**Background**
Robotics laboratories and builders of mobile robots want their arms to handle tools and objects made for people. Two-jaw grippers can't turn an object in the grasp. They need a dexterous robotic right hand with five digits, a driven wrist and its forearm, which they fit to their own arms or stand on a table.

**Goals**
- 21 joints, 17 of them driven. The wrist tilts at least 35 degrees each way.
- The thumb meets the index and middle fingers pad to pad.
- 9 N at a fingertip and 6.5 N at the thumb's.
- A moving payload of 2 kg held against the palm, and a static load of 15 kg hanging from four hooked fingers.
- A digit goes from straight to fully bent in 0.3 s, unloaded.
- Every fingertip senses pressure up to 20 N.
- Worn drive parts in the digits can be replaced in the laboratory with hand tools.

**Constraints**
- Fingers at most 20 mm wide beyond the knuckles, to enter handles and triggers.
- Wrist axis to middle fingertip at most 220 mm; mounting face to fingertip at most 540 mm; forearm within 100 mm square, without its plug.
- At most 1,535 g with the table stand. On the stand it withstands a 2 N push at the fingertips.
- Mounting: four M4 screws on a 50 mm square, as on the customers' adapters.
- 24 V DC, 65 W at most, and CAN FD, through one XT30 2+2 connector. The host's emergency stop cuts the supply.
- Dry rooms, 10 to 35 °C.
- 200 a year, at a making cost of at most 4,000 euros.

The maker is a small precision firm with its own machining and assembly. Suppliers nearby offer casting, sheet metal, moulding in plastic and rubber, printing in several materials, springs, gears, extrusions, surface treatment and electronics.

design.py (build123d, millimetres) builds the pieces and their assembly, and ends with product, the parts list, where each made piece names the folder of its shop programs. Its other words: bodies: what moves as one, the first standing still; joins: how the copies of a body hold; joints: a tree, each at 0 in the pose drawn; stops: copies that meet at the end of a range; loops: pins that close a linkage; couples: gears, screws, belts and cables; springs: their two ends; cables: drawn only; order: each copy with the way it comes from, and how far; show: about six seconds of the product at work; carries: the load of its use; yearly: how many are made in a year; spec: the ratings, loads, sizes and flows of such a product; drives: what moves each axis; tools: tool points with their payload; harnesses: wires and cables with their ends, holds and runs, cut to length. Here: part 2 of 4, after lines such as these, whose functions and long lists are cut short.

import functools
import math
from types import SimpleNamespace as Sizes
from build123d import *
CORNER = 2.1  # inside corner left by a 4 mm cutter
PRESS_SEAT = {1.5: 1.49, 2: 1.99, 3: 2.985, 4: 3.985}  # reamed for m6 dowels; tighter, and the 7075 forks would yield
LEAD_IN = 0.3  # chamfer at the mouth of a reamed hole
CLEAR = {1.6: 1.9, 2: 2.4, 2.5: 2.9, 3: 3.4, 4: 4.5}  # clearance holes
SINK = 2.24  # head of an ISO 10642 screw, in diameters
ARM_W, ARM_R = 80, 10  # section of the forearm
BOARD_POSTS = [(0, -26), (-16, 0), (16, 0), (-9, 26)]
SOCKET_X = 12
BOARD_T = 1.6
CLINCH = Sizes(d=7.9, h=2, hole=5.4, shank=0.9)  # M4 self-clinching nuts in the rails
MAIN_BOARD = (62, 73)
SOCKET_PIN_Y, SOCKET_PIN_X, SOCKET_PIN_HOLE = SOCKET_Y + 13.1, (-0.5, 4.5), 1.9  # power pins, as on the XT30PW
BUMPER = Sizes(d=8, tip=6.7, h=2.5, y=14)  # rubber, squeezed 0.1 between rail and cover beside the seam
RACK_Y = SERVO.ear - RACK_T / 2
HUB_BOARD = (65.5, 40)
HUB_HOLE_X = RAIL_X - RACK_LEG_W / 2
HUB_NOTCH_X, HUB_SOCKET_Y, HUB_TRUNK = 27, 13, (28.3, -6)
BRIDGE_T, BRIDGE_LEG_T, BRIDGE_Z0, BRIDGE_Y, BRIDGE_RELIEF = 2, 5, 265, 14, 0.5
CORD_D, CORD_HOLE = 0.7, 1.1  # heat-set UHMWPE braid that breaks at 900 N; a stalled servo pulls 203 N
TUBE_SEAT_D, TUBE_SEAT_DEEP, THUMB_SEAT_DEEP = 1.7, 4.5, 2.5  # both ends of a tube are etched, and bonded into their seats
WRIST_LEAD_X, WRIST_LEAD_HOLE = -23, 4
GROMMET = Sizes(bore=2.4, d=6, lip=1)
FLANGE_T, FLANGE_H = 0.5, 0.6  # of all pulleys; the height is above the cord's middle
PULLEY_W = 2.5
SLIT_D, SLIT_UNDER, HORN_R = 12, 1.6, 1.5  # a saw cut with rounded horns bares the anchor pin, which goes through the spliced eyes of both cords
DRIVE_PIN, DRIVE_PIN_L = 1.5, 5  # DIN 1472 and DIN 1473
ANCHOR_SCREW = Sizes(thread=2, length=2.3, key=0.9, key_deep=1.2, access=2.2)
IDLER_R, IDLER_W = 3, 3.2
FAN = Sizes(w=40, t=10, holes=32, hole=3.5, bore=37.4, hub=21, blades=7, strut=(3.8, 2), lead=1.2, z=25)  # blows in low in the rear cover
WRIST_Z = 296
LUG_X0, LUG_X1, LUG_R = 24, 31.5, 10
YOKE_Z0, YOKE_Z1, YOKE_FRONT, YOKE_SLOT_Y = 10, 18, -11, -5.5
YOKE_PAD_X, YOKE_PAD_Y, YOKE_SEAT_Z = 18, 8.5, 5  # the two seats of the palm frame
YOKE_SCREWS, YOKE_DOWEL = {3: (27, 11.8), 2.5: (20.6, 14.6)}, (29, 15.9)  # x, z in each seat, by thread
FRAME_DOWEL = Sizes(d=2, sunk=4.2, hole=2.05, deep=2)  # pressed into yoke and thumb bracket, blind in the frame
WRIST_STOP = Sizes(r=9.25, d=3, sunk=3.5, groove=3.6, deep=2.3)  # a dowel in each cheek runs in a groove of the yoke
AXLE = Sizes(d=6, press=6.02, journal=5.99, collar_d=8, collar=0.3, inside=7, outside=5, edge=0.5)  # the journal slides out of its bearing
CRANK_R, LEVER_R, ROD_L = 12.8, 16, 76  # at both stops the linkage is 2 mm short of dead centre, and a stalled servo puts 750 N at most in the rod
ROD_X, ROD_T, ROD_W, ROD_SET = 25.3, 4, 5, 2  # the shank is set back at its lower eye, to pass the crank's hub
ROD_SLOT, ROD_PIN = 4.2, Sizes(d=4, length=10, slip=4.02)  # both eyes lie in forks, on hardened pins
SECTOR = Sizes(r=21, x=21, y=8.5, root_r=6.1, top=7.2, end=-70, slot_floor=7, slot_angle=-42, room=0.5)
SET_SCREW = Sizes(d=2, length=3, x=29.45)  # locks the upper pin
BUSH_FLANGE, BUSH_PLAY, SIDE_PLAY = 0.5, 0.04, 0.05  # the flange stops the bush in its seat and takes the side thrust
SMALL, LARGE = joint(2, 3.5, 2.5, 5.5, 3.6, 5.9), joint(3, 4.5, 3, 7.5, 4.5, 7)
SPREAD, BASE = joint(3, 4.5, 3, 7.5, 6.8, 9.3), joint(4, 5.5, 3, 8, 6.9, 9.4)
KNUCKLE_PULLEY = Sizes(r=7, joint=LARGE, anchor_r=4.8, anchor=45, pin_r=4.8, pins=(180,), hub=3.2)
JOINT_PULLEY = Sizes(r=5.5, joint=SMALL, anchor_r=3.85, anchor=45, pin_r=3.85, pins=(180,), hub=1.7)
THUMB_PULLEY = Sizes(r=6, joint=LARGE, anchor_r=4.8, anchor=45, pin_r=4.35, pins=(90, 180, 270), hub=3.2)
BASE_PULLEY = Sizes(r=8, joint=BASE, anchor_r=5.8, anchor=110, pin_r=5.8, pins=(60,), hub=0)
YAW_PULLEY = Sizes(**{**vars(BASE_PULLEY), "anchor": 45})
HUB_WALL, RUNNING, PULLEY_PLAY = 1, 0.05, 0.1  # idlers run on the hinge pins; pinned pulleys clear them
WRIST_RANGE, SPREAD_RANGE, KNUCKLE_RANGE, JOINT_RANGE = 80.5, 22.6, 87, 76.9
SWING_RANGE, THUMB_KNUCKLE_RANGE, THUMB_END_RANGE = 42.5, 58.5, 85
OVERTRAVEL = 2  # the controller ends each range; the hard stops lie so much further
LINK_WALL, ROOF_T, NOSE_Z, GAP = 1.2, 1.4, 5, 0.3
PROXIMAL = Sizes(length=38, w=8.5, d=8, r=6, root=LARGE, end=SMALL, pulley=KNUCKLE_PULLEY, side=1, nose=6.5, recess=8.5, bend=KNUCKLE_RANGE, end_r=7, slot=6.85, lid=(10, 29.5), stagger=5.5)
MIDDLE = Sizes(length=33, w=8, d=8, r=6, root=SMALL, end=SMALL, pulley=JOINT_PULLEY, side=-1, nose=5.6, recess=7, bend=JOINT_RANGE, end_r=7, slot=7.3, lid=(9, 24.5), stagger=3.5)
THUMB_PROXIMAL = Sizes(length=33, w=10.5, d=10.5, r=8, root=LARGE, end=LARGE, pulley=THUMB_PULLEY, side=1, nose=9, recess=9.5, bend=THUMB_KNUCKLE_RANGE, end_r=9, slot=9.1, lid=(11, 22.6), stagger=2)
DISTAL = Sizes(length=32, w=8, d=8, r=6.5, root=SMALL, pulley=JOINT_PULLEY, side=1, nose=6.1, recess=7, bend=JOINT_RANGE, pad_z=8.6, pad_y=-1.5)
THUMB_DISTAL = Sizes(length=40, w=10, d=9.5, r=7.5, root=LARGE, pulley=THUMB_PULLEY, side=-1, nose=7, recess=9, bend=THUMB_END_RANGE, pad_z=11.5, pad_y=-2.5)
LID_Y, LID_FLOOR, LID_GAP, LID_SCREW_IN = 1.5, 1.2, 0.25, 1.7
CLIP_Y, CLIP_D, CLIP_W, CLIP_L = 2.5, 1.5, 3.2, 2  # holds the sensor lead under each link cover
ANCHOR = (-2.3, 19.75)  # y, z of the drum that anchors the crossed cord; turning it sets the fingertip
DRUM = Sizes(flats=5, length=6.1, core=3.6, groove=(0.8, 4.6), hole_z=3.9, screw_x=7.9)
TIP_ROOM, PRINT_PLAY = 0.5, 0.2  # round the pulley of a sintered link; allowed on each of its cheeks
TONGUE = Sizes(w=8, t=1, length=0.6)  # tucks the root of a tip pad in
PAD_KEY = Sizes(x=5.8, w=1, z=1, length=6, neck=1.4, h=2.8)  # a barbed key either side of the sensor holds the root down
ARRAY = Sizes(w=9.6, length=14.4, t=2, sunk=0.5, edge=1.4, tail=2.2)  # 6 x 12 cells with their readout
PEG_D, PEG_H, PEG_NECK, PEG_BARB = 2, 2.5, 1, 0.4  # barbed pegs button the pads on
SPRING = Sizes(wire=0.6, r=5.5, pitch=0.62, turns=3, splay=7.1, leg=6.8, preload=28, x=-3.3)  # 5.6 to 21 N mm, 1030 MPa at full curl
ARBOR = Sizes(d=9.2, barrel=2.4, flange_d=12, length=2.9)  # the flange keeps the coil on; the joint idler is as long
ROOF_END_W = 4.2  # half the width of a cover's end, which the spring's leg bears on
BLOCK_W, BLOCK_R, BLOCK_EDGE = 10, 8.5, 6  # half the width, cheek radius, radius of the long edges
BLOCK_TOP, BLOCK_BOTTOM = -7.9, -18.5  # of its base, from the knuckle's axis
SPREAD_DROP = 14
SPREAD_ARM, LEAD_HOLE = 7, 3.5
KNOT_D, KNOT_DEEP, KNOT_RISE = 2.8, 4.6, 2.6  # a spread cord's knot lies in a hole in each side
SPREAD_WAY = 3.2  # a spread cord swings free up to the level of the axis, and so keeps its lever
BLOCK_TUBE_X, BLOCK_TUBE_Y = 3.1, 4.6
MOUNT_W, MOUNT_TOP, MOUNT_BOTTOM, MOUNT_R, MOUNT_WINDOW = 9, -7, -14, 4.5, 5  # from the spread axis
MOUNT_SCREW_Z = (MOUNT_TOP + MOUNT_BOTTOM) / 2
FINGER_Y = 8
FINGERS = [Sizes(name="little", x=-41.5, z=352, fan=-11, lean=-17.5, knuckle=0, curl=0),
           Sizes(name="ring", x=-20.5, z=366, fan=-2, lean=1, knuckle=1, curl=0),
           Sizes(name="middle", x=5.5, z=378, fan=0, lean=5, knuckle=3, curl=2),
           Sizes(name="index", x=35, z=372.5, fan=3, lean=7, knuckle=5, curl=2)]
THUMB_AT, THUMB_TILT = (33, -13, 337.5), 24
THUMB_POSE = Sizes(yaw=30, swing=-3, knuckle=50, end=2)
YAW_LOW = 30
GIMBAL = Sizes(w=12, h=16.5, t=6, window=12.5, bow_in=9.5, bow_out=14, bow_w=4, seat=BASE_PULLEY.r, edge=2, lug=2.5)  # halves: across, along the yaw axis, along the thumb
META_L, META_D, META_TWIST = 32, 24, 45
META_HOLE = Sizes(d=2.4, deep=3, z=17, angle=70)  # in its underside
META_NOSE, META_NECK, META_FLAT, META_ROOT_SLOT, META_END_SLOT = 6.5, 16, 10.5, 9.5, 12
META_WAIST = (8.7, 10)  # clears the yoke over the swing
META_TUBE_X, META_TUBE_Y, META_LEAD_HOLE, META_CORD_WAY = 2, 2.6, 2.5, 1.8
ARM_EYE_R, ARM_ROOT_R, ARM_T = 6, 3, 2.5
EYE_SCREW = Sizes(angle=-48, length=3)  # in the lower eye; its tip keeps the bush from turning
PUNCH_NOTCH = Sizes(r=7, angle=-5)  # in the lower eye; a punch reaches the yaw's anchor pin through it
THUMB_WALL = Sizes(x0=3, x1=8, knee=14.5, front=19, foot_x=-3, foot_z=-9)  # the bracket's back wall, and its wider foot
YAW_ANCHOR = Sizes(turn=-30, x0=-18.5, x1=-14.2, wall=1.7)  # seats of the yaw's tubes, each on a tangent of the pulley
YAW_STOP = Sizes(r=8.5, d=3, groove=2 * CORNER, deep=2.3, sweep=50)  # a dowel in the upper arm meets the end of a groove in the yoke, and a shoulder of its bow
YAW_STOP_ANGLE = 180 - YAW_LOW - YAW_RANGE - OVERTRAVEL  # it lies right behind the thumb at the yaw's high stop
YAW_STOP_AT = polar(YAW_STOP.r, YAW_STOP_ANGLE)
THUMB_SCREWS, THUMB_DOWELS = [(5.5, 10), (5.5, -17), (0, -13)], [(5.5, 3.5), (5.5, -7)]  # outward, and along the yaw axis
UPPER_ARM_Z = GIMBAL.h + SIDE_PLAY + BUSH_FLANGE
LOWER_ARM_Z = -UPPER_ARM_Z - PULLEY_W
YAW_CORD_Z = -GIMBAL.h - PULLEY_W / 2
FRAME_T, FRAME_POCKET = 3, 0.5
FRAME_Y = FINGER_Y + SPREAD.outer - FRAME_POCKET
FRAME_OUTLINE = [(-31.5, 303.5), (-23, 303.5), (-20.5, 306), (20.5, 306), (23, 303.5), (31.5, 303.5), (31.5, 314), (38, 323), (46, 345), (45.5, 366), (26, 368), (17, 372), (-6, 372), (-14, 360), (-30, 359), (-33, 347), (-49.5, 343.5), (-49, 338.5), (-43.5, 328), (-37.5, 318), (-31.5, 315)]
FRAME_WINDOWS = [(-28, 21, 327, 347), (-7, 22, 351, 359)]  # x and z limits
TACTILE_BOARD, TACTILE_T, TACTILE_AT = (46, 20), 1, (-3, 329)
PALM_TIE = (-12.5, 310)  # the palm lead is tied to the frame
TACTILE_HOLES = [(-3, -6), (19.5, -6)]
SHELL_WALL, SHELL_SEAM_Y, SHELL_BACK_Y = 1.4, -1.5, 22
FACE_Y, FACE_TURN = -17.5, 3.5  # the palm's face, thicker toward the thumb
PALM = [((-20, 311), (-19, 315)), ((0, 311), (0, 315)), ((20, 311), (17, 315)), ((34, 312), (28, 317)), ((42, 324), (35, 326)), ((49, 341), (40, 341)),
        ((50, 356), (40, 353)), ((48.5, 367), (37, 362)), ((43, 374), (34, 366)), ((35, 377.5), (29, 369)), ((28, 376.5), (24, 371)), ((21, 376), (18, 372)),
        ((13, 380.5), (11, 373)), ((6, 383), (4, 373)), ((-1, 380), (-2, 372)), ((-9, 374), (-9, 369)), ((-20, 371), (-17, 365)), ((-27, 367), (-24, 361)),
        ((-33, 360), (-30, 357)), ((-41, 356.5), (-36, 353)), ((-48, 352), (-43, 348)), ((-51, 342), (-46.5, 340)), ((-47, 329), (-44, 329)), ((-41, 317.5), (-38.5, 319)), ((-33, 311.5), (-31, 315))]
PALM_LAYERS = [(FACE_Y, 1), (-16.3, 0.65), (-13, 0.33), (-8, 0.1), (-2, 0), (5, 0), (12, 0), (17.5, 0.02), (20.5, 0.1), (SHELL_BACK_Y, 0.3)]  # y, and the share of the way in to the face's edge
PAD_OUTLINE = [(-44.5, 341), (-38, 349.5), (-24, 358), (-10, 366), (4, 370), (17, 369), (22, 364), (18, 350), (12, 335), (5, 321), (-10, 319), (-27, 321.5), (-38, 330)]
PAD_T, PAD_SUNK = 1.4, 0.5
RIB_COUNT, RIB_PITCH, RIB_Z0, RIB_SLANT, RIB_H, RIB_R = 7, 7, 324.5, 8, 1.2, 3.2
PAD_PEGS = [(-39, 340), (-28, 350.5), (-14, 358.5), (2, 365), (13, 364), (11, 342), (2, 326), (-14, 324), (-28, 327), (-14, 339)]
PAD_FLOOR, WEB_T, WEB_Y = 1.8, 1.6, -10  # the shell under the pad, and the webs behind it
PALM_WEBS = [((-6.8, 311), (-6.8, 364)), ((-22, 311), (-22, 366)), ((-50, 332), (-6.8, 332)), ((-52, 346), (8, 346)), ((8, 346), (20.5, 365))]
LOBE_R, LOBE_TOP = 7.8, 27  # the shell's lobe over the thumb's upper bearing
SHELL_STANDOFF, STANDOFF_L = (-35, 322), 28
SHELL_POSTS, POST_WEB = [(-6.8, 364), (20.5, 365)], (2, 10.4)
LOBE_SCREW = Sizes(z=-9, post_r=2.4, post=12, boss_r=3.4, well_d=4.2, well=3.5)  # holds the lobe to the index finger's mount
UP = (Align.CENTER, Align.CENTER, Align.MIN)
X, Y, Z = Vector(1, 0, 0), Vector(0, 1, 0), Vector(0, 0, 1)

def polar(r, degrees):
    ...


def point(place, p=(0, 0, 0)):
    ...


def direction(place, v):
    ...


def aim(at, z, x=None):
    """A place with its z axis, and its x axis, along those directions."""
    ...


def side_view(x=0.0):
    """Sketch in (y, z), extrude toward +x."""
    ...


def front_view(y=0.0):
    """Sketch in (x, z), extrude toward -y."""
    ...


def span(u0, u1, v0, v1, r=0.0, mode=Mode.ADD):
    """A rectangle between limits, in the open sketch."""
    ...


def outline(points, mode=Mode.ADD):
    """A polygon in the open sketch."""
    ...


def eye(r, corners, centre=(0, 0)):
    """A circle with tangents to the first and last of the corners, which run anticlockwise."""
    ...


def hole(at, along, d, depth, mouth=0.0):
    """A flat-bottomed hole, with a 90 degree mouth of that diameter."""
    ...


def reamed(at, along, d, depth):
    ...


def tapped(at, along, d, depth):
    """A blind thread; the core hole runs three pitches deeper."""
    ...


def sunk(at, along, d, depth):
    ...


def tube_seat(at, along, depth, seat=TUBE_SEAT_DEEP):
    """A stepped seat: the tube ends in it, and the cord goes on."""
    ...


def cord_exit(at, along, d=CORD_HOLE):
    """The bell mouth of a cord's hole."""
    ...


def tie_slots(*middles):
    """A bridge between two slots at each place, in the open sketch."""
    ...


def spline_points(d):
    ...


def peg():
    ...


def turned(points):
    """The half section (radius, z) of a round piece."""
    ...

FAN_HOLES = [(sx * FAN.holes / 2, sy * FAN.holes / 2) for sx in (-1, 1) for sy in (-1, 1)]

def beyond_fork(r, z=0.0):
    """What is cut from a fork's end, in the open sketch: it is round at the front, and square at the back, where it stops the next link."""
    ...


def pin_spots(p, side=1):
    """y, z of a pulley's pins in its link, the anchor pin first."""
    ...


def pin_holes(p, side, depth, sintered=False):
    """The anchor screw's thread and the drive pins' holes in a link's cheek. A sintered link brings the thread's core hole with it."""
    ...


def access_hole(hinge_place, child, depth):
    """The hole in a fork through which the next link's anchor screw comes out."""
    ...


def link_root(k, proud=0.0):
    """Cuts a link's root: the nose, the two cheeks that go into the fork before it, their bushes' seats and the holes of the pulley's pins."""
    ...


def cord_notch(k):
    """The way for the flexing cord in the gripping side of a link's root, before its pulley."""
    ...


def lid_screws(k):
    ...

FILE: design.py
def link(k, child, anchor=False, notched=False):
    """A phalanx: a channel that is open to the back, with bushes at its root and a fork at its end."""
    with BuildPart() as piece:
        with BuildSketch(Plane.XY.offset(-k.d)):
            RectangleRounded(2 * k.w, 2 * k.d, k.r)
        extrude(amount=k.length + 2 * k.d)
        link_root(k)
        with BuildSketch(side_view()):  # end of the fork, and the cover's seat
            beyond_fork(k.end_r, k.length)
            span(LID_Y, 2 * k.d, *k.lid, CORNER)
        extrude(amount=k.w, both=True, mode=Mode.SUBTRACT)
        with BuildSketch(front_view()):  # slots at both ends
            span(-k.root.inner, k.root.inner, -2 * k.d, NOSE_Z, CORNER)
            span(-k.end.fork, k.end.fork, k.length - k.slot, k.length + 2 * k.d, CORNER)
        extrude(amount=k.d, both=True, mode=Mode.SUBTRACT)
        with BuildSketch():  # channel for cords and lead
            span(-k.root.inner, k.root.inner, LINK_WALL - k.d, k.d)
        extrude(amount=k.length, mode=Mode.SUBTRACT)
        if notched:  # the floor beside the notch is the hard stop
            extrude(cord_notch(k), k.d, mode=Mode.SUBTRACT)
        for s in (-1, 1):
            reamed((s * k.w, 0, k.length), -s * X, k.end.pin_seat, k.w)
        access_hole(Pos(0, 0, k.length), child, k.w)
        for x, z in lid_screws(k):
            tapped((x, LID_Y, z), -Y, 1.6, 3.4)
        if anchor:
            hole((k.w, *ANCHOR), -X, CLEAR[2], k.w, SINK * 2 + 2 * (k.w - DRUM.screw_x))
    return piece.part


def link_cover(k):
    middle, roof = sum(k.lid) / 2, k.d - ROOF_T
    with BuildPart() as cover:
        with BuildSketch(side_view()):
            span(LID_Y, 2 * k.d, k.lid[0] + LID_GAP, k.lid[1] - LID_GAP, CORNER)
        extrude(amount=k.w + 1, both=True)
        with BuildSketch(Plane.XY.offset(NOSE_Z)):  # the roof runs on over the next joint
            half = min(k.root.inner, k.end.inner) - GAP
            span(-half, half, roof, 2 * k.d)
        extrude(amount=k.length - NOSE_Z)
        with BuildSketch(Plane.XY.offset(k.length)):
            span(-ROOF_END_W, ROOF_END_W, roof, 2 * k.d)
        extrude(amount=GAP - k.slot)
        with BuildSketch():
            RectangleRounded(2 * k.w, 2 * k.d, k.r)
            span(2 * GAP - k.root.inner, k.root.inner - 2 * GAP, -k.d, roof, mode=Mode.SUBTRACT)
        extrude(amount=k.length, mode=Mode.INTERSECT)
        with BuildSketch(Plane.XY.offset(middle)):  # clip for the sensor lead
            span(-CLIP_W / 2, CLIP_W / 2, CLIP_Y - CLIP_W / 2, roof)
            with Locations((0, CLIP_Y)):
                Circle(CLIP_D / 2, mode=Mode.SUBTRACT)
            span(-0.35, 0.35, 0, CLIP_Y, mode=Mode.SUBTRACT)
        extrude(amount=CLIP_L / 2, both=True)
        with BuildSketch(front_view(LID_Y + LID_FLOOR)):  # pockets for the screw heads
            for x, z in lid_screws(k):
                SlotCenterPoint((2 * x, z), (x, z), 3.4)
        extrude(amount=-k.d, mode=Mode.SUBTRACT)
        for x, z in lid_screws(k):
            hole((x, LID_Y, z), Y, CLEAR[1.6], LID_FLOOR)
    return cover.part


def fingertip(k):
    """The outer shape of a distal link with its pad."""
    with BuildPart() as tip:
        for step in range(13):
            along = math.sin(math.radians(step * 7.1))
            size = math.sqrt(1 - along ** 5.5)
            with BuildSketch(Plane.XY.offset(-k.d + along * (k.length + k.d))):
                RectangleRounded(2 * k.w * size, 2 * k.d * size, (k.r + (k.d - k.r) * 0.8 * along ** 2) * size)
        loft()
    return tip.part


def array_place(k):
    return Pos(0, k.pad_y + ARRAY.sunk, k.pad_z + ARRAY.edge)


def peg_z(k):
    return k.pad_z + ARRAY.edge + ARRAY.length + 2.5


def array_pocket(k, play):
    with BuildSketch(front_view(k.pad_y + ARRAY.sunk)) as pocket:
        z = k.pad_z + ARRAY.edge
        span(-ARRAY.w / 2 - play, ARRAY.w / 2 + play, z - play, z + ARRAY.length + play, 1)
    return pocket.sketch


def tongue(k):
    with BuildSketch(Plane.XY.offset(k.pad_z)) as section:
        span(-TONGUE.w / 2, TONGUE.w / 2, k.pad_y - TONGUE.t, k.pad_y)
    return section.sketch


def pad_keys(k, socket=False):
    key = PAD_KEY
    barb = [(key.x - PEG_BARB - 0.1, key.h + GAP), (key.x - PEG_BARB - 0.1, key.neck)] if socket else [(key.x + 0.2, key.h), (key.x - PEG_BARB, key.neck + 0.3), (key.x - PEG_BARB, key.neck)]
    with BuildSketch(Plane.XY.offset(k.pad_z + key.z)) as section:
        for s in (-1, 1):
            outline([(s * x, k.pad_y + y) for x, y in [(key.x, 0), (key.x + key.w, 0), (key.x + key.w, barb[0][1]), *barb, (key.x, key.neck)]])
    return section.sketch


def distal_link(k, notched=False):
    room = k.pulley.r + FLANGE_H + TIP_ROOM
    with BuildPart() as piece:
        add(fingertip(k))
        link_root(k, PRINT_PLAY)
        with BuildSketch(side_view()):  # seat of the pad
            span(-2 * k.d, k.pad_y, k.pad_z, 2 * k.length)
        extrude(amount=2 * k.w, both=True, mode=Mode.SUBTRACT)
        with BuildSketch(side_view(-k.side * PRINT_PLAY / 2)):  # room for pulley and spring
            span(-2 * k.d, 2 * k.d, -2 * k.d, NOSE_Z)
            Circle(room)
            span(0, k.d - ROOF_T, 0, room + GAP)
        extrude(amount=k.root.inner + PRINT_PLAY / 2, both=True, mode=Mode.SUBTRACT)
        if notched:
            extrude(cord_notch(k), k.d, mode=Mode.SUBTRACT)
        extrude(tongue(k), -TONGUE.length, mode=Mode.SUBTRACT)
        extrude(pad_keys(k, socket=True), PAD_KEY.length, mode=Mode.SUBTRACT)
        extrude(array_pocket(k, LID_GAP), ARRAY.t, mode=Mode.SUBTRACT)
        with BuildSketch():  # way for the sensor lead
            span(-1.5, 1.5, k.pad_y - 0.5, 3)
        extrude(amount=k.pad_z + ARRAY.length - 3, mode=Mode.SUBTRACT)
        hole((0, k.pad_y, peg_z(k)), Y, PEG_D, PEG_NECK)
        hole((0, k.pad_y + PEG_NECK, peg_z(k)), Y, PEG_D + 2 * PEG_BARB + 0.2, PEG_H + 0.5 - PEG_NECK)
    return piece.part


def tip_pad(k):
    with BuildPart() as pad:
        add(fingertip(k))
        with BuildSketch(side_view()):
            span(-2 * k.d, k.pad_y, k.pad_z, 2 * k.length)
        extrude(amount=2 * k.w, both=True, mode=Mode.INTERSECT)
        extrude(array_pocket(k, 0), ARRAY.t, mode=Mode.SUBTRACT)
        extrude(tongue(k), -TONGUE.length)
        extrude(pad_keys(k), PAD_KEY.length)
        with Locations(Plane((0, k.pad_y, peg_z(k)), z_dir=Y)):
            add(peg())
    return pad.part


def make_proximal_link():
    return link(PROXIMAL, MIDDLE, anchor=True, notched=True)


def make_middle_link():
    return link(MIDDLE, DISTAL)


def make_thumb_proximal_link():
    return link(THUMB_PROXIMAL, THUMB_DISTAL)


def make_proximal_cover():
    return link_cover(PROXIMAL)


def make_middle_cover():
    return link_cover(MIDDLE)


def make_thumb_cover():
    return link_cover(THUMB_PROXIMAL)


def make_distal_link():
    return distal_link(DISTAL)


def make_thumb_distal_link():
    return distal_link(THUMB_DISTAL, notched=True)


def make_finger_pad():
    return tip_pad(DISTAL)


def make_thumb_pad():
    return tip_pad(THUMB_DISTAL)


def wheel(r, width, bore, hub=0.0):
    """The half section of a flanged cord wheel, with a spacer hub of that length."""
    inside, root, rim = bore / 2, r - CORD_D / 2, r + FLANGE_H
    spacer = [(inside + HUB_WALL, width), (inside + HUB_WALL, width + hub)] if hub else []
    return turned([(inside, 0), (rim, 0), (rim, FLANGE_T), (root, FLANGE_T), (root, width - FLANGE_T), (rim, width - FLANGE_T), (rim, width), *spacer, (inside, width + hub)])


def slit_centre(p):
    return p.anchor_r - SLIT_UNDER + SLIT_D / 2


def horn_angle(p):
    """How far from the anchor pin the slit's horns run out into the groove."""
    inner, outer, apart = p.r - CORD_D / 2 - HORN_R, SLIT_D / 2 + HORN_R, slit_centre(p)
    return math.degrees(math.acos((inner ** 2 + apart ** 2 - outer ** 2) / (2 * inner * apart)))


def pulley(p):
    with BuildPart() as piece:
        revolve(wheel(p.r, PULLEY_W, p.joint.pin + PULLEY_PLAY, p.hub), Axis.Z)
        with BuildSketch(mode=Mode.PRIVATE) as core:
            Circle(p.r - CORD_D / 2)
            with Locations((slit_centre(p), 0)):
                Circle(SLIT_D / 2, mode=Mode.SUBTRACT)
            fillet([v for v in core.vertices() if abs(v.Y) > 1], HORN_R)
        with BuildSketch(Plane.XY.offset(FLANGE_T)):
            Circle(p.r)
            add(core.sketch, mode=Mode.SUBTRACT)
        extrude(amount=PULLEY_W - 2 * FLANGE_T, mode=Mode.SUBTRACT)
        for x, y in [(p.anchor_r, 0), *[polar(p.pin_r, angle) for angle in p.pins]]:
            hole((x, y, 0), Z, DRIVE_PIN, PULLEY_W)
    return piece.part


def make_knuckle_pulley():
    return pulley(KNUCKLE_PULLEY)


def make_joint_pulley():
    return pulley(JOINT_PULLEY)


def make_thumb_pulley():
    return pulley(THUMB_PULLEY)


def make_thumb_base_pulley():
    return pulley(BASE_PULLEY)


def make_knuckle_idler():
    with BuildPart() as idler:
        revolve(wheel(IDLER_R, IDLER_W, LARGE.pin + RUNNING), Axis.Z)
    return idler.part


def make_joint_idler():
    with BuildPart() as idler:
        revolve(wheel(JOINT_PULLEY.r, PULLEY_W, SMALL.pin + RUNNING, ARBOR.length - PULLEY_W), Axis.Z)
    return idler.part


def make_spring_arbor():
    with BuildPart() as arbor:
        Cylinder(ARBOR.d / 2, ARBOR.barrel, align=UP)
        with Locations((0, 0, ARBOR.barrel)):
            Cylinder(ARBOR.flange_d / 2, ARBOR.length - ARBOR.barrel, align=UP)
        Hole((SMALL.pin + RUNNING) / 2)
    return arbor.part


def make_anchor_drum():
    with BuildPart() as drum:
        with BuildSketch():
            RegularPolygon(DRUM.flats / 2, 6, major_radius=False)
        extrude(amount=DRUM.length)
        with BuildSketch(Plane.XZ):
            span(DRUM.core / 2, DRUM.flats, *DRUM.groove)
        revolve(axis=Axis.Z, mode=Mode.SUBTRACT)
        hole((0, 0, 0), Z, 2, DRUM.length)
        hole((0, DRUM.core, DRUM.hole_z), -Y, CORD_HOLE, 2 * DRUM.core)  # the cord's end is knotted behind it, under two dead turns
    return drum.part


def make_anchor_screw():
    a, top = ANCHOR_SCREW, PULLEY_W + ANCHOR_SCREW.length
    with BuildPart() as screw:
        revolve(turned([(0, 0), (DRIVE_PIN / 2 - LEAD_IN / 2, 0), (DRIVE_PIN / 2, LEAD_IN / 2), (DRIVE_PIN / 2, PULLEY_W), (a.thread / 2, PULLEY_W), (a.thread / 2, top), (0, top)]), Axis.Z)
        with BuildSketch(Plane.XY.offset(top)):
            RegularPolygon(a.key / 2, 6, major_radius=False)
        extrude(amount=-a.key_deep, mode=Mode.SUBTRACT)
    return screw.part


SPRING_WRAP = 360 * SPRING.turns - 2 * SPRING.splay


def spring_path():
    s = SPRING
    with BuildLine() as path:
        coil = Helix(s.pitch, s.pitch * SPRING_WRAP / 360, s.r)
        for end, way in ((0, -1), (1, 1)):
            heading = Vector((coil % end).X, (coil % end).Y, 0).normalized()
            Line(coil @ end, coil @ end + heading * way * s.leg)
    return path.wire()


def make_return_spring():
    path = spring_path()
    with BuildPart() as spring:
        with BuildSketch(Plane(path @ 0, z_dir=path % 0)):
            Circle(SPRING.wire / 2)
        sweep(path=path, is_frenet=False)
    return spring.part


BLOCK_TUBES = {(sx, sy): (sx * BLOCK_TUBE_X, sy * y) for sx, y in ((-1, IDLER_R), (1, BLOCK_TUBE_Y)) for sy in (-1, 1)}
BLOCK_D = SPREAD.inner - BUSH_FLANGE - SIDE_PLAY


def make_knuckle_block():
    with BuildPart() as block:
        with BuildSketch(side_view()):
            eye(BLOCK_R, [(-BLOCK_D, BLOCK_TOP), (-BLOCK_D, BLOCK_BOTTOM), (BLOCK_D, BLOCK_BOTTOM), (BLOCK_D, BLOCK_TOP)])
            fillet([v for v in vertices() if abs(v.Y - BLOCK_TOP) < 0.01], 2 * CORNER)
            span(0, BLOCK_R, 0, BLOCK_R)  # the square corner stops the finger just past straight
        extrude(amount=BLOCK_W, both=True)
        with BuildSketch():
            RectangleRounded(2 * BLOCK_W, 2 * BLOCK_R + 0.2, BLOCK_EDGE)
        extrude(amount=-2 * BLOCK_BOTTOM, both=True, mode=Mode.INTERSECT)
        with BuildSketch(side_view()):
            span(-2 * BLOCK_R, 2 * BLOCK_R, BLOCK_TOP, 2 * BLOCK_R)
        extrude(amount=LARGE.fork, both=True, mode=Mode.SUBTRACT)
        for s in (-1, 1):
            reamed((s * BLOCK_W, 0, 0), -s * X, LARGE.pin_seat, BLOCK_W)
            hole((s * BLOCK_W, 0, KNOT_RISE - SPREAD_DROP), -s * X, KNOT_D, KNOT_DEEP)
            hole((s * SPREAD_ARM, 0, BLOCK_BOTTOM), Z, SPREAD_WAY, -SPREAD_DROP - BLOCK_BOTTOM)
            hole((s * SPREAD_ARM, 0, -SPREAD_DROP), Z, CORD_HOLE, KNOT_RISE)
        reamed((0, BLOCK_D, -SPREAD_DROP), -Y, SPREAD.pin_seat, 2 * BLOCK_D)
        access_hole(Location(), PROXIMAL, BLOCK_W)
        for x, y in BLOCK_TUBES.values():
            tube_seat((x, y, BLOCK_BOTTOM), Z, BLOCK_TOP - BLOCK_BOTTOM)
            cord_exit((x, y, BLOCK_TOP), -Z)
        for z, way in ((BLOCK_BOTTOM, Z), (BLOCK_TOP, -Z)):
            hole((0, 0, z), way, LEAD_HOLE, BLOCK_TOP - BLOCK_BOTTOM, LEAD_HOLE + 2 * LEAD_IN)
    return block.part


def make_finger_mount():
    with BuildPart() as mount:
        with BuildSketch(front_view()):
            eye(MOUNT_R, [(-MOUNT_W, MOUNT_TOP), (-MOUNT_W, MOUNT_BOTTOM), (MOUNT_W, MOUNT_BOTTOM), (MOUNT_W, MOUNT_TOP)])
        extrude(amount=SPREAD.outer, both=True)
        with BuildSketch(Plane.XY.offset(MOUNT_TOP)):
            Rectangle(3 * MOUNT_W, 2 * SPREAD.inner)
        extrude(amount=MOUNT_R - MOUNT_TOP, mode=Mode.SUBTRACT)
        with BuildSketch():  # the other tubes and the lead pass here
            RectangleRounded(2 * MOUNT_WINDOW, 2 * SPREAD.inner, CORNER)
        extrude(amount=MOUNT_BOTTOM, mode=Mode.SUBTRACT)
        for s in (-1, 1):
            hole((0, 0, 0), s * Y, SPREAD.seat, SPREAD.outer)  # the bushes go in from between the ears, led by their own chamfers
            tube_seat((s * SPREAD_ARM, 0, MOUNT_BOTTOM), Z, MOUNT_TOP - MOUNT_BOTTOM)
            cord_exit((s * SPREAD_ARM, 0, MOUNT_TOP), -Z)
            tapped((s * SPREAD_ARM, SPREAD.outer, MOUNT_SCREW_Z), -Y, 2, 4.2)
        tapped((SPREAD_ARM, -SPREAD.outer, LOBE_SCREW.z), Y, 2, 4.8)
    return mount.part


SWING_CORD_X = BASE.inner - PULLEY_W / 2
SWING_STOP = math.radians(SWING_RANGE / 2 + OVERTRAVEL)
SWING_LUG_Z = ((GIMBAL.h - GIMBAL.lug) * math.cos(SWING_STOP) - math.sqrt((META_D / 2) ** 2 - BASE.fork ** 2) - GIMBAL.lug) / math.sin(SWING_STOP)


def make_thumb_yoke():
    """x is the swing axis, y the yaw axis, z points along the thumb."""
    g, stop = GIMBAL, YAW_STOP
    groove_start = YAW_STOP_ANGLE + YAW_LOW - OVERTRAVEL + math.degrees((stop.groove - stop.d) / 2 / stop.r)
    with BuildPart() as yoke:
        Box(2 * g.w, 2 * g.h, 2 * g.t)
        with BuildSketch(side_view(BASE.fork)):  # the lug stops the thumb's swing toward the index finger
            SlotCenterPoint((g.lug - g.h, g.t), (g.lug - g.h, SWING_LUG_Z), 2 * g.lug)
        extrude(amount=g.w - BASE.fork)
        with BuildSketch():
            RectangleRounded(2 * g.w, 2 * g.h, g.edge)
        extrude(amount=g.h, both=True, mode=Mode.INTERSECT)
        with BuildSketch(side_view(SWING_CORD_X)):  # bow that seats the swing's tubes
            outline([(-g.h, -g.t), (-g.h, -g.bow_in), (-g.seat - 3, -g.bow_out), (g.seat + 3, -g.bow_out), (g.h, -g.bow_in), (g.h, -g.t)])
        extrude(amount=g.bow_w / 2, both=True)
        with BuildSketch(Plane.XY.offset(-g.bow_in)):
            RectangleRounded(2 * BASE.fork, 2 * g.window, CORNER)
        extrude(amount=g.bow_in + g.t, mode=Mode.SUBTRACT)
        with BuildSketch(Plane.XY.offset(-g.bow_in)):  # the shoulder stops the yaw at its high end
            span(stop.d / 2, SWING_CORD_X, -g.h, -g.window)
        extrude(amount=g.bow_in - g.t)
        with BuildSketch(Plane((0, -g.h, 0), Z, -Y)):  # the groove stops it at its low end, before the swing's tubes reach the shell
            with BuildLine(mode=Mode.PRIVATE):
                arc = CenterArc((0, 0), stop.r, groove_start, stop.sweep)
            SlotArc(arc, stop.groove)
        extrude(amount=-stop.deep, mode=Mode.SUBTRACT)
        for s in (-1, 1):
            tube_seat((SWING_CORD_X, s * g.seat, -g.bow_out), Z, g.bow_out - g.bow_in, THUMB_SEAT_DEEP)
            cord_exit((SWING_CORD_X, s * g.seat, -g.bow_in), -Z)
        reamed((g.w, 0, 0), -X, BASE.pin_seat, 2 * g.w)
        hole((0, 0, BASE_PULLEY.anchor_r - ANCHOR_SCREW.access / 2 + CORNER), X, 2 * CORNER, g.w)  # the swing's anchor screw comes out through this notch
        reamed((0, g.h, 0), -Y, BASE.pin_seat, 2 * g.h)
        for across, z in pin_spots(YAW_PULLEY):
            hole((-across, g.h, z), -Y, DRIVE_PIN, g.h - g.window)
    return yoke.part


META_TUBES = [(sx * META_TUBE_X, sy * META_TUBE_Y) for sx in (-1, 1) for sy in (-1, 1)]
META_END = Pos(0, 0, META_L) * Rot(0, 0, META_TWIST)  # the knuckle's axis is turned toward the fingers


def make_thumb_metacarpal():
    r = META_D / 2
    across, back = direction(META_END, X), direction(META_END, Y)
    with BuildPart() as meta:
        with Locations((0, 0, -r)):
            Cylinder(r, META_L + META_D, align=UP)
        with BuildSketch(side_view()):
            flank = [META_WAIST, (r + 0.5, META_NECK), (r + 0.5, 2 * META_L)]
            eye(META_NOSE, flank + [(-y, z) for y, z in flank[::-1]])
            fillet([v for v in vertices() if abs(v.Y - META_WAIST[1]) < 0.01], 3 * CORNER)
        extrude(amount=META_D, both=True, mode=Mode.INTERSECT)
        with BuildSketch(front_view()):  # the root's two cheeks
            span(-BASE.inner, BASE.inner, -META_D, META_ROOT_SLOT)
            for s in (-1, 1):
                span(s * BASE.outer, s * META_D, -META_D, META_FLAT)
        extrude(amount=META_D, both=True, mode=Mode.SUBTRACT)
        with BuildSketch(Plane((0, 0, META_L), back, across)):  # the fork's end
            beyond_fork(THUMB_PROXIMAL.recess)
        extrude(amount=META_D, both=True, mode=Mode.SUBTRACT)
        with BuildSketch(Plane((0, 0, META_L), back, across)):
            span(-META_D, META_D, -META_END_SLOT, META_D)
        extrude(amount=LARGE.fork, both=True, mode=Mode.SUBTRACT)
        for s in (-1, 1):
            hole((s * BASE.outer, 0, 0), -s * X, BASE.seat, BASE.outer, BASE.seat + LEAD_IN)
        pin_holes(BASE_PULLEY, 1, BASE.outer)
        access_hole(META_END, THUMB_PROXIMAL, r)
        hole((*polar(r, META_HOLE.angle), META_HOLE.z), (*polar(-1, META_HOLE.angle), 0), META_HOLE.d, META_HOLE.deep)
        hole(point(META_END, (-r, 0, 0)), across, LARGE.pin_seat, META_D)
        wall = META_L - META_END_SLOT - META_ROOT_SLOT
        for x, y in META_TUBES:
            tube_seat(point(META_END, (x, y, META_ROOT_SLOT - META_L)), Z, wall, THUMB_SEAT_DEEP)
            hole(point(META_END, (x, y, -META_END_SLOT)), -Z, META_CORD_WAY, wall - THUMB_SEAT_DEEP - 1.2)
            cord_exit(point(META_END, (x, y, -META_END_SLOT)), -Z, META_CORD_WAY)
        hole((0, 0, META_ROOT_SLOT), Z, META_LEAD_HOLE, wall)
    return meta.part


THUMB_WALL_BACK = FRAME_Y - THUMB_AT[1]
EYE_SCREW_SEAT = aim((*polar(BASE.seat / 2 + EYE_SCREW.length, EYE_SCREW.angle), LOWER_ARM_Z - ARM_T / 2), (*polar(1, EYE_SCREW.angle), 0))


def make_thumb_bracket():
    """z is the yaw axis."""
    w, a = THUMB_WALL, YAW_ANCHOR
    low, high, half = LOWER_ARM_Z - ARM_T, UPPER_ARM_Z + ARM_T, YAW_PULLEY.r + a.wall
    anchor = Plane.XY.rotated((0, 0, a.turn))
    with BuildPart() as bracket:
        with BuildSketch(Plane.XY.offset(low)):
            eye(ARM_EYE_R, [(w.x1, w.knee), (w.x1, THUMB_WALL_BACK), (w.x0, THUMB_WALL_BACK), (w.x0, w.knee + 3)])
            fillet(vertices().sort_by_distance((w.x0, w.knee + 3, 0))[0], 3 * CORNER)
        extrude(amount=high - low)
        with BuildSketch(Plane.XY.offset(low)):
            span(w.foot_x, w.x0, w.knee, THUMB_WALL_BACK)
        extrude(amount=w.foot_z - low)
        with BuildSketch(Plane((0, 0, 0), anchor.y_dir, anchor.x_dir)):
            span(-w.front, w.front, LOWER_ARM_Z, UPPER_ARM_Z, ARM_ROOT_R)
        extrude(amount=THUMB_WALL_BACK, both=True, mode=Mode.SUBTRACT)
        with BuildSketch(Plane.XY.offset(low)):  # the lower arm runs on to the tube seats
            corners = [tuple(anchor.from_local_coords(p))[:2] for p in ((a.x0, half), (a.x0, -half), (a.x1, -half))]
            eye(ARM_EYE_R, [(w.x1, w.knee), (w.x1, THUMB_WALL_BACK), (w.foot_x, THUMB_WALL_BACK), *corners])
        extrude(amount=ARM_T)
        with BuildSketch(anchor.offset(LOWER_ARM_Z)):
            span(a.x0, a.x1, -half, half)
        extrude(amount=YAW_CORD_Z + a.wall - LOWER_ARM_Z)
        for s in (-1, 1):
            tube_seat(anchor.from_local_coords((a.x0, s * YAW_PULLEY.r, YAW_CORD_Z)), anchor.x_dir, a.x1 - a.x0, THUMB_SEAT_DEEP)
        hole((0, 0, low), Z, BASE.seat, high - low)  # the bushes go in from between the arms, led by their own chamfers
        hole((*polar(PUNCH_NOTCH.r, PUNCH_NOTCH.angle), low), Z, 2 * CORNER, ARM_T)
        reamed((*YAW_STOP_AT, high), -Z, PRESS_SEAT[YAW_STOP.d], ARM_T)
        outward = direction(EYE_SCREW_SEAT, Z)
        hole(point(EYE_SCREW_SEAT), -outward, 1.6, EYE_SCREW.length + 1)
        with Locations(EYE_SCREW_SEAT * Pos(0, 0, -GAP)):  # the head stays clear
            Box(ARM_EYE_R, ARM_EYE_R, 1, align=UP, mode=Mode.SUBTRACT)
        for x, z in THUMB_SCREWS:
            if x > w.x0:
                tapped((x, THUMB_WALL_BACK, z), -Y, 2.5, 5.8)
            else:
                hole((x, THUMB_WALL_BACK, z), -Y, 2.5, THUMB_WALL_BACK - w.knee)
        for x, z in THUMB_DOWELS:
            reamed((x, THUMB_WALL_BACK, z), -Y, PRESS_SEAT[FRAME_DOWEL.d], FRAME_DOWEL.sunk)
    return bracket.part


# ======================================================================== places of the links, as posed
for f in FINGERS:
    f.mount = Pos(f.x, FINGER_Y, f.z) * Rot(0, f.fan, 0)
    f.block = Pos(f.x, FINGER_Y, f.z) * Rot(0, f.lean, 0) * Pos(0, 0, SPREAD_DROP)
    f.proximal = f.block * Rot(f.knuckle, 0, 0)
    f.middle = f.proximal * Pos(0, 0, PROXIMAL.length) * Rot(f.curl, 0, 0)
    f.distal = f.middle * Pos(0, 0, MIDDLE.length) * Rot(f.curl, 0, 0)
THUMB_BRACKET = Pos(THUMB_AT) * Rot(0, THUMB_TILT, 0)
THUMB_YOKE = THUMB_BRACKET * Rot(0, 0, -THUMB_POSE.yaw) * Plane((0, 0, 0), -Y, X).location
THUMB_META = THUMB_YOKE * Rot(THUMB_POSE.swing, 0, 0)
THUMB_PROX = THUMB_META * META_END * Rot(THUMB_POSE.knuckle, 0, 0)
THUMB_DIST = THUMB_PROX * Pos(0, 0, THUMB_PROXIMAL.length) * Rot(THUMB_POSE.end, 0, 0)

# ======================================================================== palm
def make_wrist_yoke():
    stop, c = WRIST_STOP, SECTOR
    sweep_angle = WRIST_RANGE / 2 + OVERTRAVEL - math.degrees((stop.groove - stop.d) / 2 / stop.r)
    with BuildPart() as yoke:
        with BuildSketch(side_view(c.x)):  # the lever
            Circle(c.r)
            outline([(0, 0), polar(2 * c.r, c.end), (2 * c.r, c.top), (0, c.top)], Mode.INTERSECT)
            eye(LUG_R, [polar(c.r, c.end)])
        extrude(amount=LUG_X1 - c.x)
        with BuildSketch():  # its inner cheek stays behind the tubes
            root = (LUG_X0 - c.root_r, c.y - math.sqrt(c.root_r ** 2 - (c.x - LUG_X0 + c.root_r) ** 2))
            span(0, LUG_X0, -c.r, root[1])
            with Locations(root):
                Circle(c.root_r)
        extrude(amount=c.r, both=True, mode=Mode.SUBTRACT)
        with BuildSketch(Plane.XY.offset(c.top)):
            span(c.x, LUG_X0, root[1], FRAME_Y)
            with Locations(root):
                Circle(c.root_r, mode=Mode.SUBTRACT)
        extrude(amount=YOKE_Z0 - c.top)
        with BuildSketch(Plane.XY.offset(YOKE_Z0)):
            span(-LUG_X0, LUG_X0, YOKE_FRONT, FRAME_Y)
            span(-YOKE_PAD_X, YOKE_PAD_X, 0, FRAME_Y, mode=Mode.SUBTRACT)
        extrude(amount=YOKE_Z1 - YOKE_Z0)
        with BuildSketch(Plane.XY.offset(YOKE_Z0 - GAP)):  # the tubes pass behind the bar
            span(-LUG_X0, LUG_X0, YOKE_SLOT_Y, YOKE_PAD_Y, CORNER)
        extrude(amount=YOKE_Z1, mode=Mode.SUBTRACT)
        for s in (-1, 1):
            with BuildSketch(side_view(s * LUG_X0)):
                eye(LUG_R, [(FRAME_Y, YOKE_SEAT_Z), (FRAME_Y, YOKE_Z1), (YOKE_FRONT, YOKE_Z1), (YOKE_FRONT, YOKE_Z0)])
            extrude(amount=s * (LUG_X1 - LUG_X0))
            with BuildSketch(side_view(s * LUG_X1)):  # the groove's ends stop the wrist before the crank reaches dead centre
                with BuildLine(mode=Mode.PRIVATE):
                    arc = CenterArc((0, 0), stop.r, 90 - sweep_angle, 2 * sweep_angle)
                SlotArc(arc, stop.groove)
            extrude(amount=-s * stop.deep, mode=Mode.SUBTRACT)
            reamed((s * LUG_X1, 0, 0), -s * X, AXLE.d, LUG_X1 - LUG_X0)
            for d, (x, z) in YOKE_SCREWS.items():
                (tapped if x > LUG_X0 else hole)((s * x, FRAME_Y, z), -Y, d, FRAME_Y - YOKE_PAD_Y)
            reamed((s * YOKE_DOWEL[0], FRAME_Y, YOKE_DOWEL[1]), -Y, PRESS_SEAT[FRAME_DOWEL.d], FRAME_DOWEL.sunk)
        with BuildSketch(side_view(ROD_X)), PolarLocations(c.slot_floor, 1, c.slot_angle):  # fork for the pushrod
            Rectangle(c.r, 3 * c.r, align=(Align.MIN, Align.CENTER))
        extrude(amount=ROD_SLOT / 2, both=True, mode=Mode.SUBTRACT)
        reamed((LUG_X1, LEVER_R, 0), -X, ROD_PIN.slip, LUG_X1 - c.x)
        hole((SET_SCREW.x, LEVER_R, 0), Y, SET_SCREW.d, c.r - LEVER_R)
    return yoke.part


def on_frame(p):
    return p.X, p.Z


MOUNT_SCREWS = [on_frame(point(f.mount, (s * SPREAD_ARM, 0, MOUNT_SCREW_Z))) for f in FINGERS for s in (-1, 1)]
BRACKET_SCREWS, BRACKET_DOWELS = ([on_frame(point(THUMB_BRACKET, (x, 0, z))) for x, z in holes] for holes in (THUMB_SCREWS, THUMB_DOWELS))
WRIST_SCREWS = {d: [(s * x, WRIST_Z + z) for s in (-1, 1)] for d, (x, z) in YOKE_SCREWS.items()}
WRIST_DOWELS = [(s * YOKE_DOWEL[0], WRIST_Z + YOKE_DOWEL[1]) for s in (-1, 1)]


def make_palm_frame():
    back = FRAME_Y + FRAME_T
    with BuildPart() as frame:
        with BuildSketch(front_view(back)) as plan:
            outline(FRAME_OUTLINE)
            fillet(plan.vertices(), 1.5 * CORNER)
            for window in FRAME_WINDOWS:
                span(*window, 1.5 * CORNER, Mode.SUBTRACT)
            tie_slots(PALM_TIE)
        extrude(amount=FRAME_T)
        with BuildSketch(front_view(FRAME_Y + FRAME_POCKET)):  # a pocket sets each finger's mount
            for f in FINGERS:
                with Locations(Location((f.x, f.z), -f.fan)):
                    span(-MOUNT_W - 0.1, MOUNT_W + 0.1, MOUNT_BOTTOM - CORNER, MOUNT_R, CORNER)
        extrude(amount=FRAME_POCKET, mode=Mode.SUBTRACT)
        for d, places in ((2, MOUNT_SCREWS), (2.5, BRACKET_SCREWS), *WRIST_SCREWS.items()):
            for x, z in places:
                sunk((x, back, z), -Y, d, FRAME_T)
        for x, z in BRACKET_DOWELS + WRIST_DOWELS:
            reamed((x, FRAME_Y, z), Y, FRAME_DOWEL.hole, FRAME_DOWEL.deep)
        for x, z in [SHELL_STANDOFF, *SHELL_POSTS]:
            hole((x, back, z), -Y, CLEAR[2.5], FRAME_T)
        for x, z in TACTILE_HOLES:
            hole((TACTILE_AT[0] + x, back, TACTILE_AT[1] + z), -Y, 2, FRAME_T)
    return frame.part


def palm_plane(y):
    """Sketch in (x, z) at that depth."""
    turn = FACE_TURN * max(y / FACE_Y, 0)
    return Plane((0, y, 0), direction(Rot(0, 0, -turn), X), direction(Rot(0, 0, -turn), -Y))


def palm_body(wall=0.0):
    """The palm's outer shape, or the room inside that wall."""
    with BuildPart() as body:
        for y, share in PALM_LAYERS:
            ring = [Vector(rim) + (Vector(face) - Vector(rim)) * share for rim, face in PALM]
            inward = [Z.cross(b - a).normalized() for a, b in zip(ring[-1:] + ring, ring[1:] + ring[:1])]
            depth = (2 * y - FACE_Y - SHELL_BACK_Y) / (SHELL_BACK_Y - FACE_Y)
            with BuildSketch(palm_plane(y).offset(wall * depth)):
                with BuildLine():
                    Spline(*[p + n * wall * (1 - 0.6 * depth ** 8) for p, n in zip(ring, inward)], periodic=True)
                make_face()
        loft()
    return body.part


def thumb_lobe(wall=0.0):
    r = LOBE_R - wall
    with BuildPart() as lobe:
        with BuildSketch(Plane(THUMB_BRACKET).offset(GIMBAL.h - 1 - wall)):
            SlotCenterPoint((0, 5), (0, 0), 2 * r)
        extrude(amount=LOBE_TOP - GIMBAL.h + 1)
        fillet(lobe.faces().sort_by(Axis(THUMB_AT, direction(THUMB_BRACKET, Z)))[-1].edges(), r - 1)
    return lobe.part


SHELL_SCREW_Y = FRAME_Y - STANDOFF_L - 3  # seat of the screw in the palm's face
LOBE_SEAT = FINGERS[3].mount * aim((SPREAD_ARM, -SPREAD.outer - LOBE_SCREW.post, LOBE_SCREW.z), -Y)  # and of the one in the lobe


@functools.cache
def palm_skin():
    """Both shells as one, with the openings for wrist, thumb and fingers."""
    with BuildPart() as skin:
        add([palm_body(), thumb_lobe()])
        add(palm_body(SHELL_WALL), mode=Mode.SUBTRACT)
        add(thumb_lobe(SHELL_WALL), mode=Mode.SUBTRACT)
        with BuildSketch(Plane.XY.offset(WRIST_Z)):
            span(-LUG_X1 - GAP, LUG_X1 + GAP, YOKE_FRONT - GAP, FRAME_Y + FRAME_T + GAP)
        extrude(amount=YOKE_Z1 + 2, mode=Mode.SUBTRACT)
        with BuildSketch(Plane(THUMB_BRACKET).offset(UPPER_ARM_Z + 0.2)):
            r = math.hypot(GIMBAL.w, GIMBAL.t) + 0.8
            Circle(r)
            span(-r + 0.5, 2 * r, -r / 4, SHELL_SEAM_Y - THUMB_AT[1] + 0.5)
            outline([(0, 0), (0.5 - r, -1), (-r - 3, -9), (0, -9)])  # room for the yoke's lug when the thumb is opposed
        extrude(amount=-3 * GIMBAL.h, mode=Mode.SUBTRACT)
        with BuildSketch(front_view(FINGER_Y)):
            for f in FINGERS:
                with Locations(Location((f.x, f.z), -f.fan)):
                    outline([(-BLOCK_W - 1.2, MOUNT_TOP), (BLOCK_W + 1.2, MOUNT_TOP), (BLOCK_W + 1.2, 2), (BLOCK_W + 4, 16), (-BLOCK_W - 4, 16), (-BLOCK_W - 1.2, 2)])
        extrude(amount=SPREAD.fork + GAP, both=True, mode=Mode.SUBTRACT)
        with BuildSketch(front_view(FINGER_Y)):  # each finger bends into a scoop
            for f in FINGERS:
                with Locations(Location((f.x, f.z), -f.fan)):
                    span(-12, 12, 5.2, 30, 8)
        extrude(amount=FINGER_Y - 2 * FACE_Y, mode=Mode.SUBTRACT)
    return skin.part


def pad_face(plane, grow=0.0):
    with BuildSketch(plane) as face:
        ring = [Vector(p) for p in PAD_OUTLINE[::-1]]
        with BuildLine():
            Spline(*[p - Z.cross(b - a).normalized() * grow for a, p, b in zip(ring[-1:] + ring, ring, ring[1:] + ring[:1])], periodic=True)
        make_face()
    return face.sketch


PAD_PLANE = palm_plane(FACE_Y).offset(-PAD_SUNK)


def front_of_seam():
    """The palm shell's share of the skin: all before the seam, and the two webs between the fingers."""
    with BuildPart() as share:
        with BuildSketch(Plane.XY.offset(WRIST_Z)):
            span(-ARM_W, ARM_W, -ARM_W, SHELL_SEAM_Y)
        extrude(amount=2 * ARM_W)
        with BuildSketch(Plane.XY.offset(FINGERS[1].z)):
            span(FINGERS[1].x, FINGERS[3].x, -ARM_W, FRAME_Y)
        extrude(amount=ARM_W)
    return share.part


def make_palm_shell():
    face = palm_plane(FACE_Y)
    with BuildPart() as posts:
        with BuildSketch(front_view(FRAME_Y)):
            with Locations(*SHELL_POSTS):
                Circle(2.6)
        extrude(amount=3 * FRAME_Y)
        with BuildSketch(front_view(FRAME_Y - STANDOFF_L)):
            with Locations(SHELL_STANDOFF):
                Circle(3.6)
        extrude(amount=FRAME_Y)
        split(bisect_by=face.offset(-1), keep=Keep.BOTTOM)
        with BuildSketch(front_view(FRAME_Y)):
            with Locations(*SHELL_POSTS):
                Rectangle(*POST_WEB, align=(Align.CENTER, Align.MIN))
        extrude(amount=FRAME_Y + 5)
        with Locations(LOBE_SEAT):
            Cylinder(LOBE_SCREW.post_r, LOBE_SCREW.post, align=(Align.CENTER, Align.CENTER, Align.MAX))
            with Locations((0, 0, -SHELL_WALL)):
                Cylinder(LOBE_SCREW.boss_r, SHELL_WALL + LOBE_SCREW.well, align=UP)
    with BuildPart() as backing:  # the webs lead the grip's force to the posts and onto the wrist yoke's bar
        with BuildSketch(front_view(WEB_Y)):
            for start, end in PALM_WEBS:
                SlotCenterPoint((Vector(start) + Vector(end)) / 2, end, WEB_T)
        extrude(amount=FRAME_Y)
        extrude(pad_face(PAD_PLANE, 2), -PAD_FLOOR)
        add(palm_body(SHELL_WALL / 2), mode=Mode.INTERSECT)
        with BuildSketch(side_view()):
            span(YOKE_FRONT, 0, WRIST_Z, WRIST_Z + YOKE_Z1 + GAP)
        extrude(amount=ARM_W, both=True, mode=Mode.SUBTRACT)
    with BuildPart() as shell:
        add(palm_skin())
        add(front_of_seam(), mode=Mode.INTERSECT)
        add(posts.part)
        add(backing.part)
        extrude(pad_face(PAD_PLANE, GAP), PAD_T, mode=Mode.SUBTRACT)
        for p in PAD_PEGS:
            hole(PAD_PLANE.from_local_coords(p), -face.z_dir, PEG_D, PEG_H)
            hole(PAD_PLANE.from_local_coords((*p, -PEG_NECK)), -face.z_dir, PEG_D + 2 * PEG_BARB + 0.4, PEG_H)
        hole(point(LOBE_SEAT), Y, CLEAR[2], LOBE_SCREW.post)
        hole(point(LOBE_SEAT), -Y, LOBE_SCREW.well_d, 2 * LOBE_SCREW.well)
        for x, z in SHELL_POSTS:
            hole((x, FRAME_Y, z), -Y, 1.75, 9.5)
        x, z = SHELL_STANDOFF
        hole((x, SHELL_SCREW_Y, z), Y, CLEAR[2.5], 4)
        hole((x, SHELL_SCREW_Y, z), -Y, 5.2, 4)
    return shell.part


def make_back_shell():
    with BuildPart() as shell:
        add(palm_skin())
        add(front_of_seam(), mode=Mode.SUBTRACT)
        with BuildSketch(front_view(FRAME_Y + FRAME_T)):  # pads that bear on the frame
            with Locations(SHELL_STANDOFF, *SHELL_POSTS):
                Circle(3)
        extrude(amount=-SHELL_WALL)
        for x, z in [SHELL_STANDOFF, *SHELL_POSTS]:
            hole((x, SHELL_BACK_Y, z), -Y, CLEAR[2.5], FRAME_T)
    return shell.part


def make_palm_pad():
    with BuildPart() as pad:
        across = Plane((0, 0, 0), direction(Rot(0, 0, -RIB_SLANT), Y), direction(Rot(0, 0, -RIB_SLANT), X))
        with BuildSketch(across):  # slanting ribs
            with Locations(*[(RIB_Z0 - 4.5 + k * RIB_PITCH, PAD_T + RIB_H - RIB_R) for k in range(RIB_COUNT)]):
                Circle(RIB_R)
            span(RIB_Z0 - 20, RIB_Z0 + 60, PAD_T / 2, 2 * RIB_R, mode=Mode.INTERSECT)
        extrude(amount=2 * ARM_W, both=True)
        extrude(pad_face(Plane.XY, -1.5), RIB_R, mode=Mode.INTERSECT)
        extrude(pad_face(Plane.XY), PAD_T)
        with Locations(*[Plane((x, z, 0), z_dir=-Z) for x, z in PAD_PEGS]):
            add(peg())
    return pad.part


# ======================================================================== boards
def make_main_board():
    with BuildPart() as board:
        with BuildSketch():
            RectangleRounded(*MAIN_BOARD, 4)
            with Locations(*BOARD_POSTS):
                Circle(2.7 / 2, mode=Mode.SUBTRACT)
            with Locations(*[(SOCKET_X + x, SOCKET_PIN_Y) for x in SOCKET_PIN_X]):
                Circle(SOCKET_PIN_HOLE / 2, mode=Mode.SUBTRACT)
        extrude(amount=BOARD_T)
    return board.part


def make_hub_board():
    with BuildPart() as board:
        with BuildSketch():
            RectangleRounded(*HUB_BOARD, 1)
            span(-HUB_BOARD[0], -HUB_NOTCH_X, -12, 12, 1, Mode.SUBTRACT)  # the wrist's and the palm's leads pass here
            span(HUB_NOTCH_X, HUB_BOARD[0], 2, 12, 1, Mode.SUBTRACT)  # and the upper bank's here
            with GridLocations(2 * HUB_HOLE_X, 2 * RACK_Y, 2, 2):
                Circle(2.2 / 2, mode=Mode.SUBTRACT)
        extrude(amount=BOARD_T)
    return board.part


def make_tactile_board():
    with BuildPart() as board:
        with BuildSketch():
            RectangleRounded(*TACTILE_BOARD, 1)
            with Locations(*TACTILE_HOLES):
                Circle(2.2 / 2, mode=Mode.SUBTRACT)
        extrude(amount=TACTILE_T)
    return board.part


# ======================================================================== bought parts
def make_screw(standard, d, length):
    head = {"ISO4762": {1.6: (3, 1.6), 2: (3.8, 2), 3: (5.5, 3)}, "ISO7380": {2.5: (4.7, 1.4), 3: (5.7, 1.65), 4: (7.6, 2.2)}, "ISO10642": {d: (SINK * d, 0)}, "TAPPING": {2.2: (4.2, 1.8)}}
    r, (across, h), tip = d / 2, head[standard][d], 0.12 * d
    shank = [(0, -length), (r - tip, -length), (r, tip - length)] if standard != "TAPPING" else [(0, -length), (0.2, -length), (r, 0.8 * d - length)]
    with BuildPart() as screw:
        if standard == "ISO10642":
            revolve(turned(shank + [(r, r - across / 2), (across / 2, 0), (0, 0)]), Axis.Z)
        elif standard == "ISO4762":
            revolve(turned(shank + [(r, 0), (across / 2, 0), (across / 2, 0.9 * h), (0.46 * across, h), (0, h)]), Axis.Z)
        else:
            rim = h * (0.15 if standard == "ISO7380" else 0.5)
            with BuildSketch(Plane.XZ):
                with BuildLine():
                    Polyline((0.25 * across, h), (0, h), *shank, (r, 0), (across / 2, 0), (across / 2, rim))
                    RadiusArc((across / 2, rim), (0.25 * across, h), -0.45 * across)
                make_face()
            revolve(axis=Axis.Z)
        with BuildSketch(Plane.XY.offset(h)):
            RegularPolygon(d * (0.4 if standard == "ISO4762" else 0.31), 6, major_radius=False)
        extrude(amount=-0.4 * d, mode=Mode.SUBTRACT)
    return screw.part


def make_set_screw(d, length):
    with BuildPart() as screw:
        revolve(turned([(0, -length), (0.38 * d, -length), (d / 2, 0.12 * d - length), (d / 2, 0), (0, 0)]), Axis.Z)
        with BuildSketch():
            RegularPolygon(0.22 * d, 6, major_radius=False)
        extrude(amount=-0.6 * d, mode=Mode.SUBTRACT)
    return screw.part


def make_nut(height):
    with BuildPart() as nut:
        with BuildSketch():
            RegularPolygon(5.5 / 2, 6, major_radius=False)
            Circle(3 / 2, mode=Mode.SUBTRACT)
        extrude(amount=height)
    return nut.part


def make_dowel(d, length):
    with BuildPart() as pin:
        Cylinder(d / 2, length, align=UP)
        chamfer(pin.edges().filter_by(GeomType.CIRCLE), d / 10)
    return pin.part


def make_sleeve(bore, d, length):
    with BuildPart() as sleeve:
        Cylinder(d / 2, length, align=UP)
        Hole(bore / 2)
    return sleeve.part


def make_flanged_bush(j):
    """The flange lies on z = 0."""
    bore, out, end = (j.pin + BUSH_PLAY) / 2, j.seat / 2, BUSH_FLANGE - j.length
    with BuildPart() as bush:
        revolve(turned([(bore, end), (out - 0.2, end), (out, end + LEAD_IN), (out, 0), (j.flange_d / 2, 0), (j.flange_d / 2, BUSH_FLANGE), (bore, BUSH_FLANGE)]), Axis.Z)
    return bush.part


def make_clinch_nut():
    c = CLINCH
    with BuildPart() as nut:
        revolve(turned([(2, -c.shank), (c.hole / 2, -c.shank), (c.hole / 2, 0), (c.d / 2, 0), (c.d / 2, c.h), (2, c.h)]), Axis.Z)
    return nut.part


def make_bumper():
    with BuildPart() as bumper:
        Cone(BUMPER.tip / 2, BUMPER.d / 2, BUMPER.h, align=(Align.CENTER, Align.CENTER, Align.MAX))
    return bumper.part


def inner_ring_d(b):
    return b.bore + (b.outside - b.bore) / 3


def make_inner_ring(b):
    return make_sleeve(b.bore, inner_ring_d(b), b.width)


def make_outer_ring(b, flanged=False):
    shield, land, out = inner_ring_d(b) / 2 + 0.02, b.outside / 2 - (b.outside - b.bore) / 6, b.outside / 2
    with BuildPart() as ring:
        revolve(turned([(land, 0), (out, 0), (out, b.width), (land, b.width), (land, b.width - 0.3), (shield, b.width - 0.3), (shield, 0.3), (land, 0.3)]), Axis.Z)
        if flanged:
            revolve(turned([(out, 0), (b.flange_d / 2, 0), (b.flange_d / 2, b.flange), (out, b.flange)]), Axis.Z)
    return ring.part


def make_fan_frame():
    """The outlet lies on z = 0; the leads leave toward -y."""
    with BuildPart() as frame:
        with BuildSketch():
            RectangleRounded(FAN.w, FAN.w, FAN.hole)
            Circle(FAN.bore / 2, mode=Mode.SUBTRACT)
            with Locations(*FAN_HOLES):
                Circle(FAN.hole / 2, mode=Mode.SUBTRACT)
        extrude(amount=FAN.t)
        with BuildSketch():
            Circle(FAN.hub / 2)
            with PolarLocations(0, 3, -90):
                Rectangle((FAN.bore + FAN.w) / 4, FAN.strut[0], align=(Align.MIN, Align.CENTER))
        extrude(amount=FAN.strut[1])
    return frame.part


def make_fan_rotor():
    low, high = FAN.strut[1] + 0.4, FAN.t - 0.5
    with BuildPart() as rotor:
        for k in range(FAN.blades):
            with BuildSketch(Plane(Rot(0, 0, 360 * k / FAN.blades) * side_view(FAN.hub / 2 - 1.5).location)), Locations((0, (low + high) / 2)):
                Rectangle(9, 0.8, rotation=40)
            extrude(amount=FAN.hub / 2)
        with Locations((0, 0, low)):
            Cylinder(FAN.hub / 2, high - low, align=UP)
            Cylinder(FAN.bore / 2 - 0.6, high - low, align=UP, mode=Mode.INTERSECT)
    return rotor.part


def make_grommet():
    g = GROMMET
    with BuildPart() as grommet:
        with BuildSketch(Plane.XZ):
            span(g.bore / 2, g.d / 2, -g.lip, BRIDGE_T + g.lip, 0.5)
            span(WRIST_LEAD_HOLE / 2, g.d, 0, BRIDGE_T, mode=Mode.SUBTRACT)
        revolve(axis=Axis.Z)
    return grommet.part


def make_standoff():
    with BuildPart() as standoff:
        with BuildSketch():
            RegularPolygon(2.25, 6, major_radius=False)
            Circle(2.5 / 2, mode=Mode.SUBTRACT)
        extrude(amount=STANDOFF_L)
    return standoff.part


def servo_case(width, up, down, below, top, ear_t, ears, holes, hole_d, spline, collar=0.0):
    """The ears' underside lies on z = 0, the output's axis is z, the long end lies toward -x."""
    with BuildPart() as case:
        with BuildSketch(Plane.XY.offset(-below)):
            span(-down, up, -width / 2, width / 2, 1)
        extrude(amount=below + top)
        with BuildSketch():
            span((up - down - ears) / 2, (up - down + ears) / 2, -width / 2, width / 2, 1)
            with Locations(*holes):
                Circle(hole_d / 2, mode=Mode.SUBTRACT)
        extrude(amount=ear_t)
        if collar:
            Cylinder(6.5, top + collar, align=UP)
        hole((0, 0, top + collar), -Z, spline + 0.06, 2.05)
    return case.part


def servo_output(foot, spline, height, screw):
    with BuildPart() as output:
        with Locations((0, 0, foot - 2)):
            Cylinder(spline / 2 + 0.01, 2, align=UP)
        with BuildSketch(Plane.XY.offset(foot)):
            outline(spline_points(spline))
        extrude(amount=height)
        hole((0, 0, foot + height), -Z, screw, height + 1.5)
    return output.part
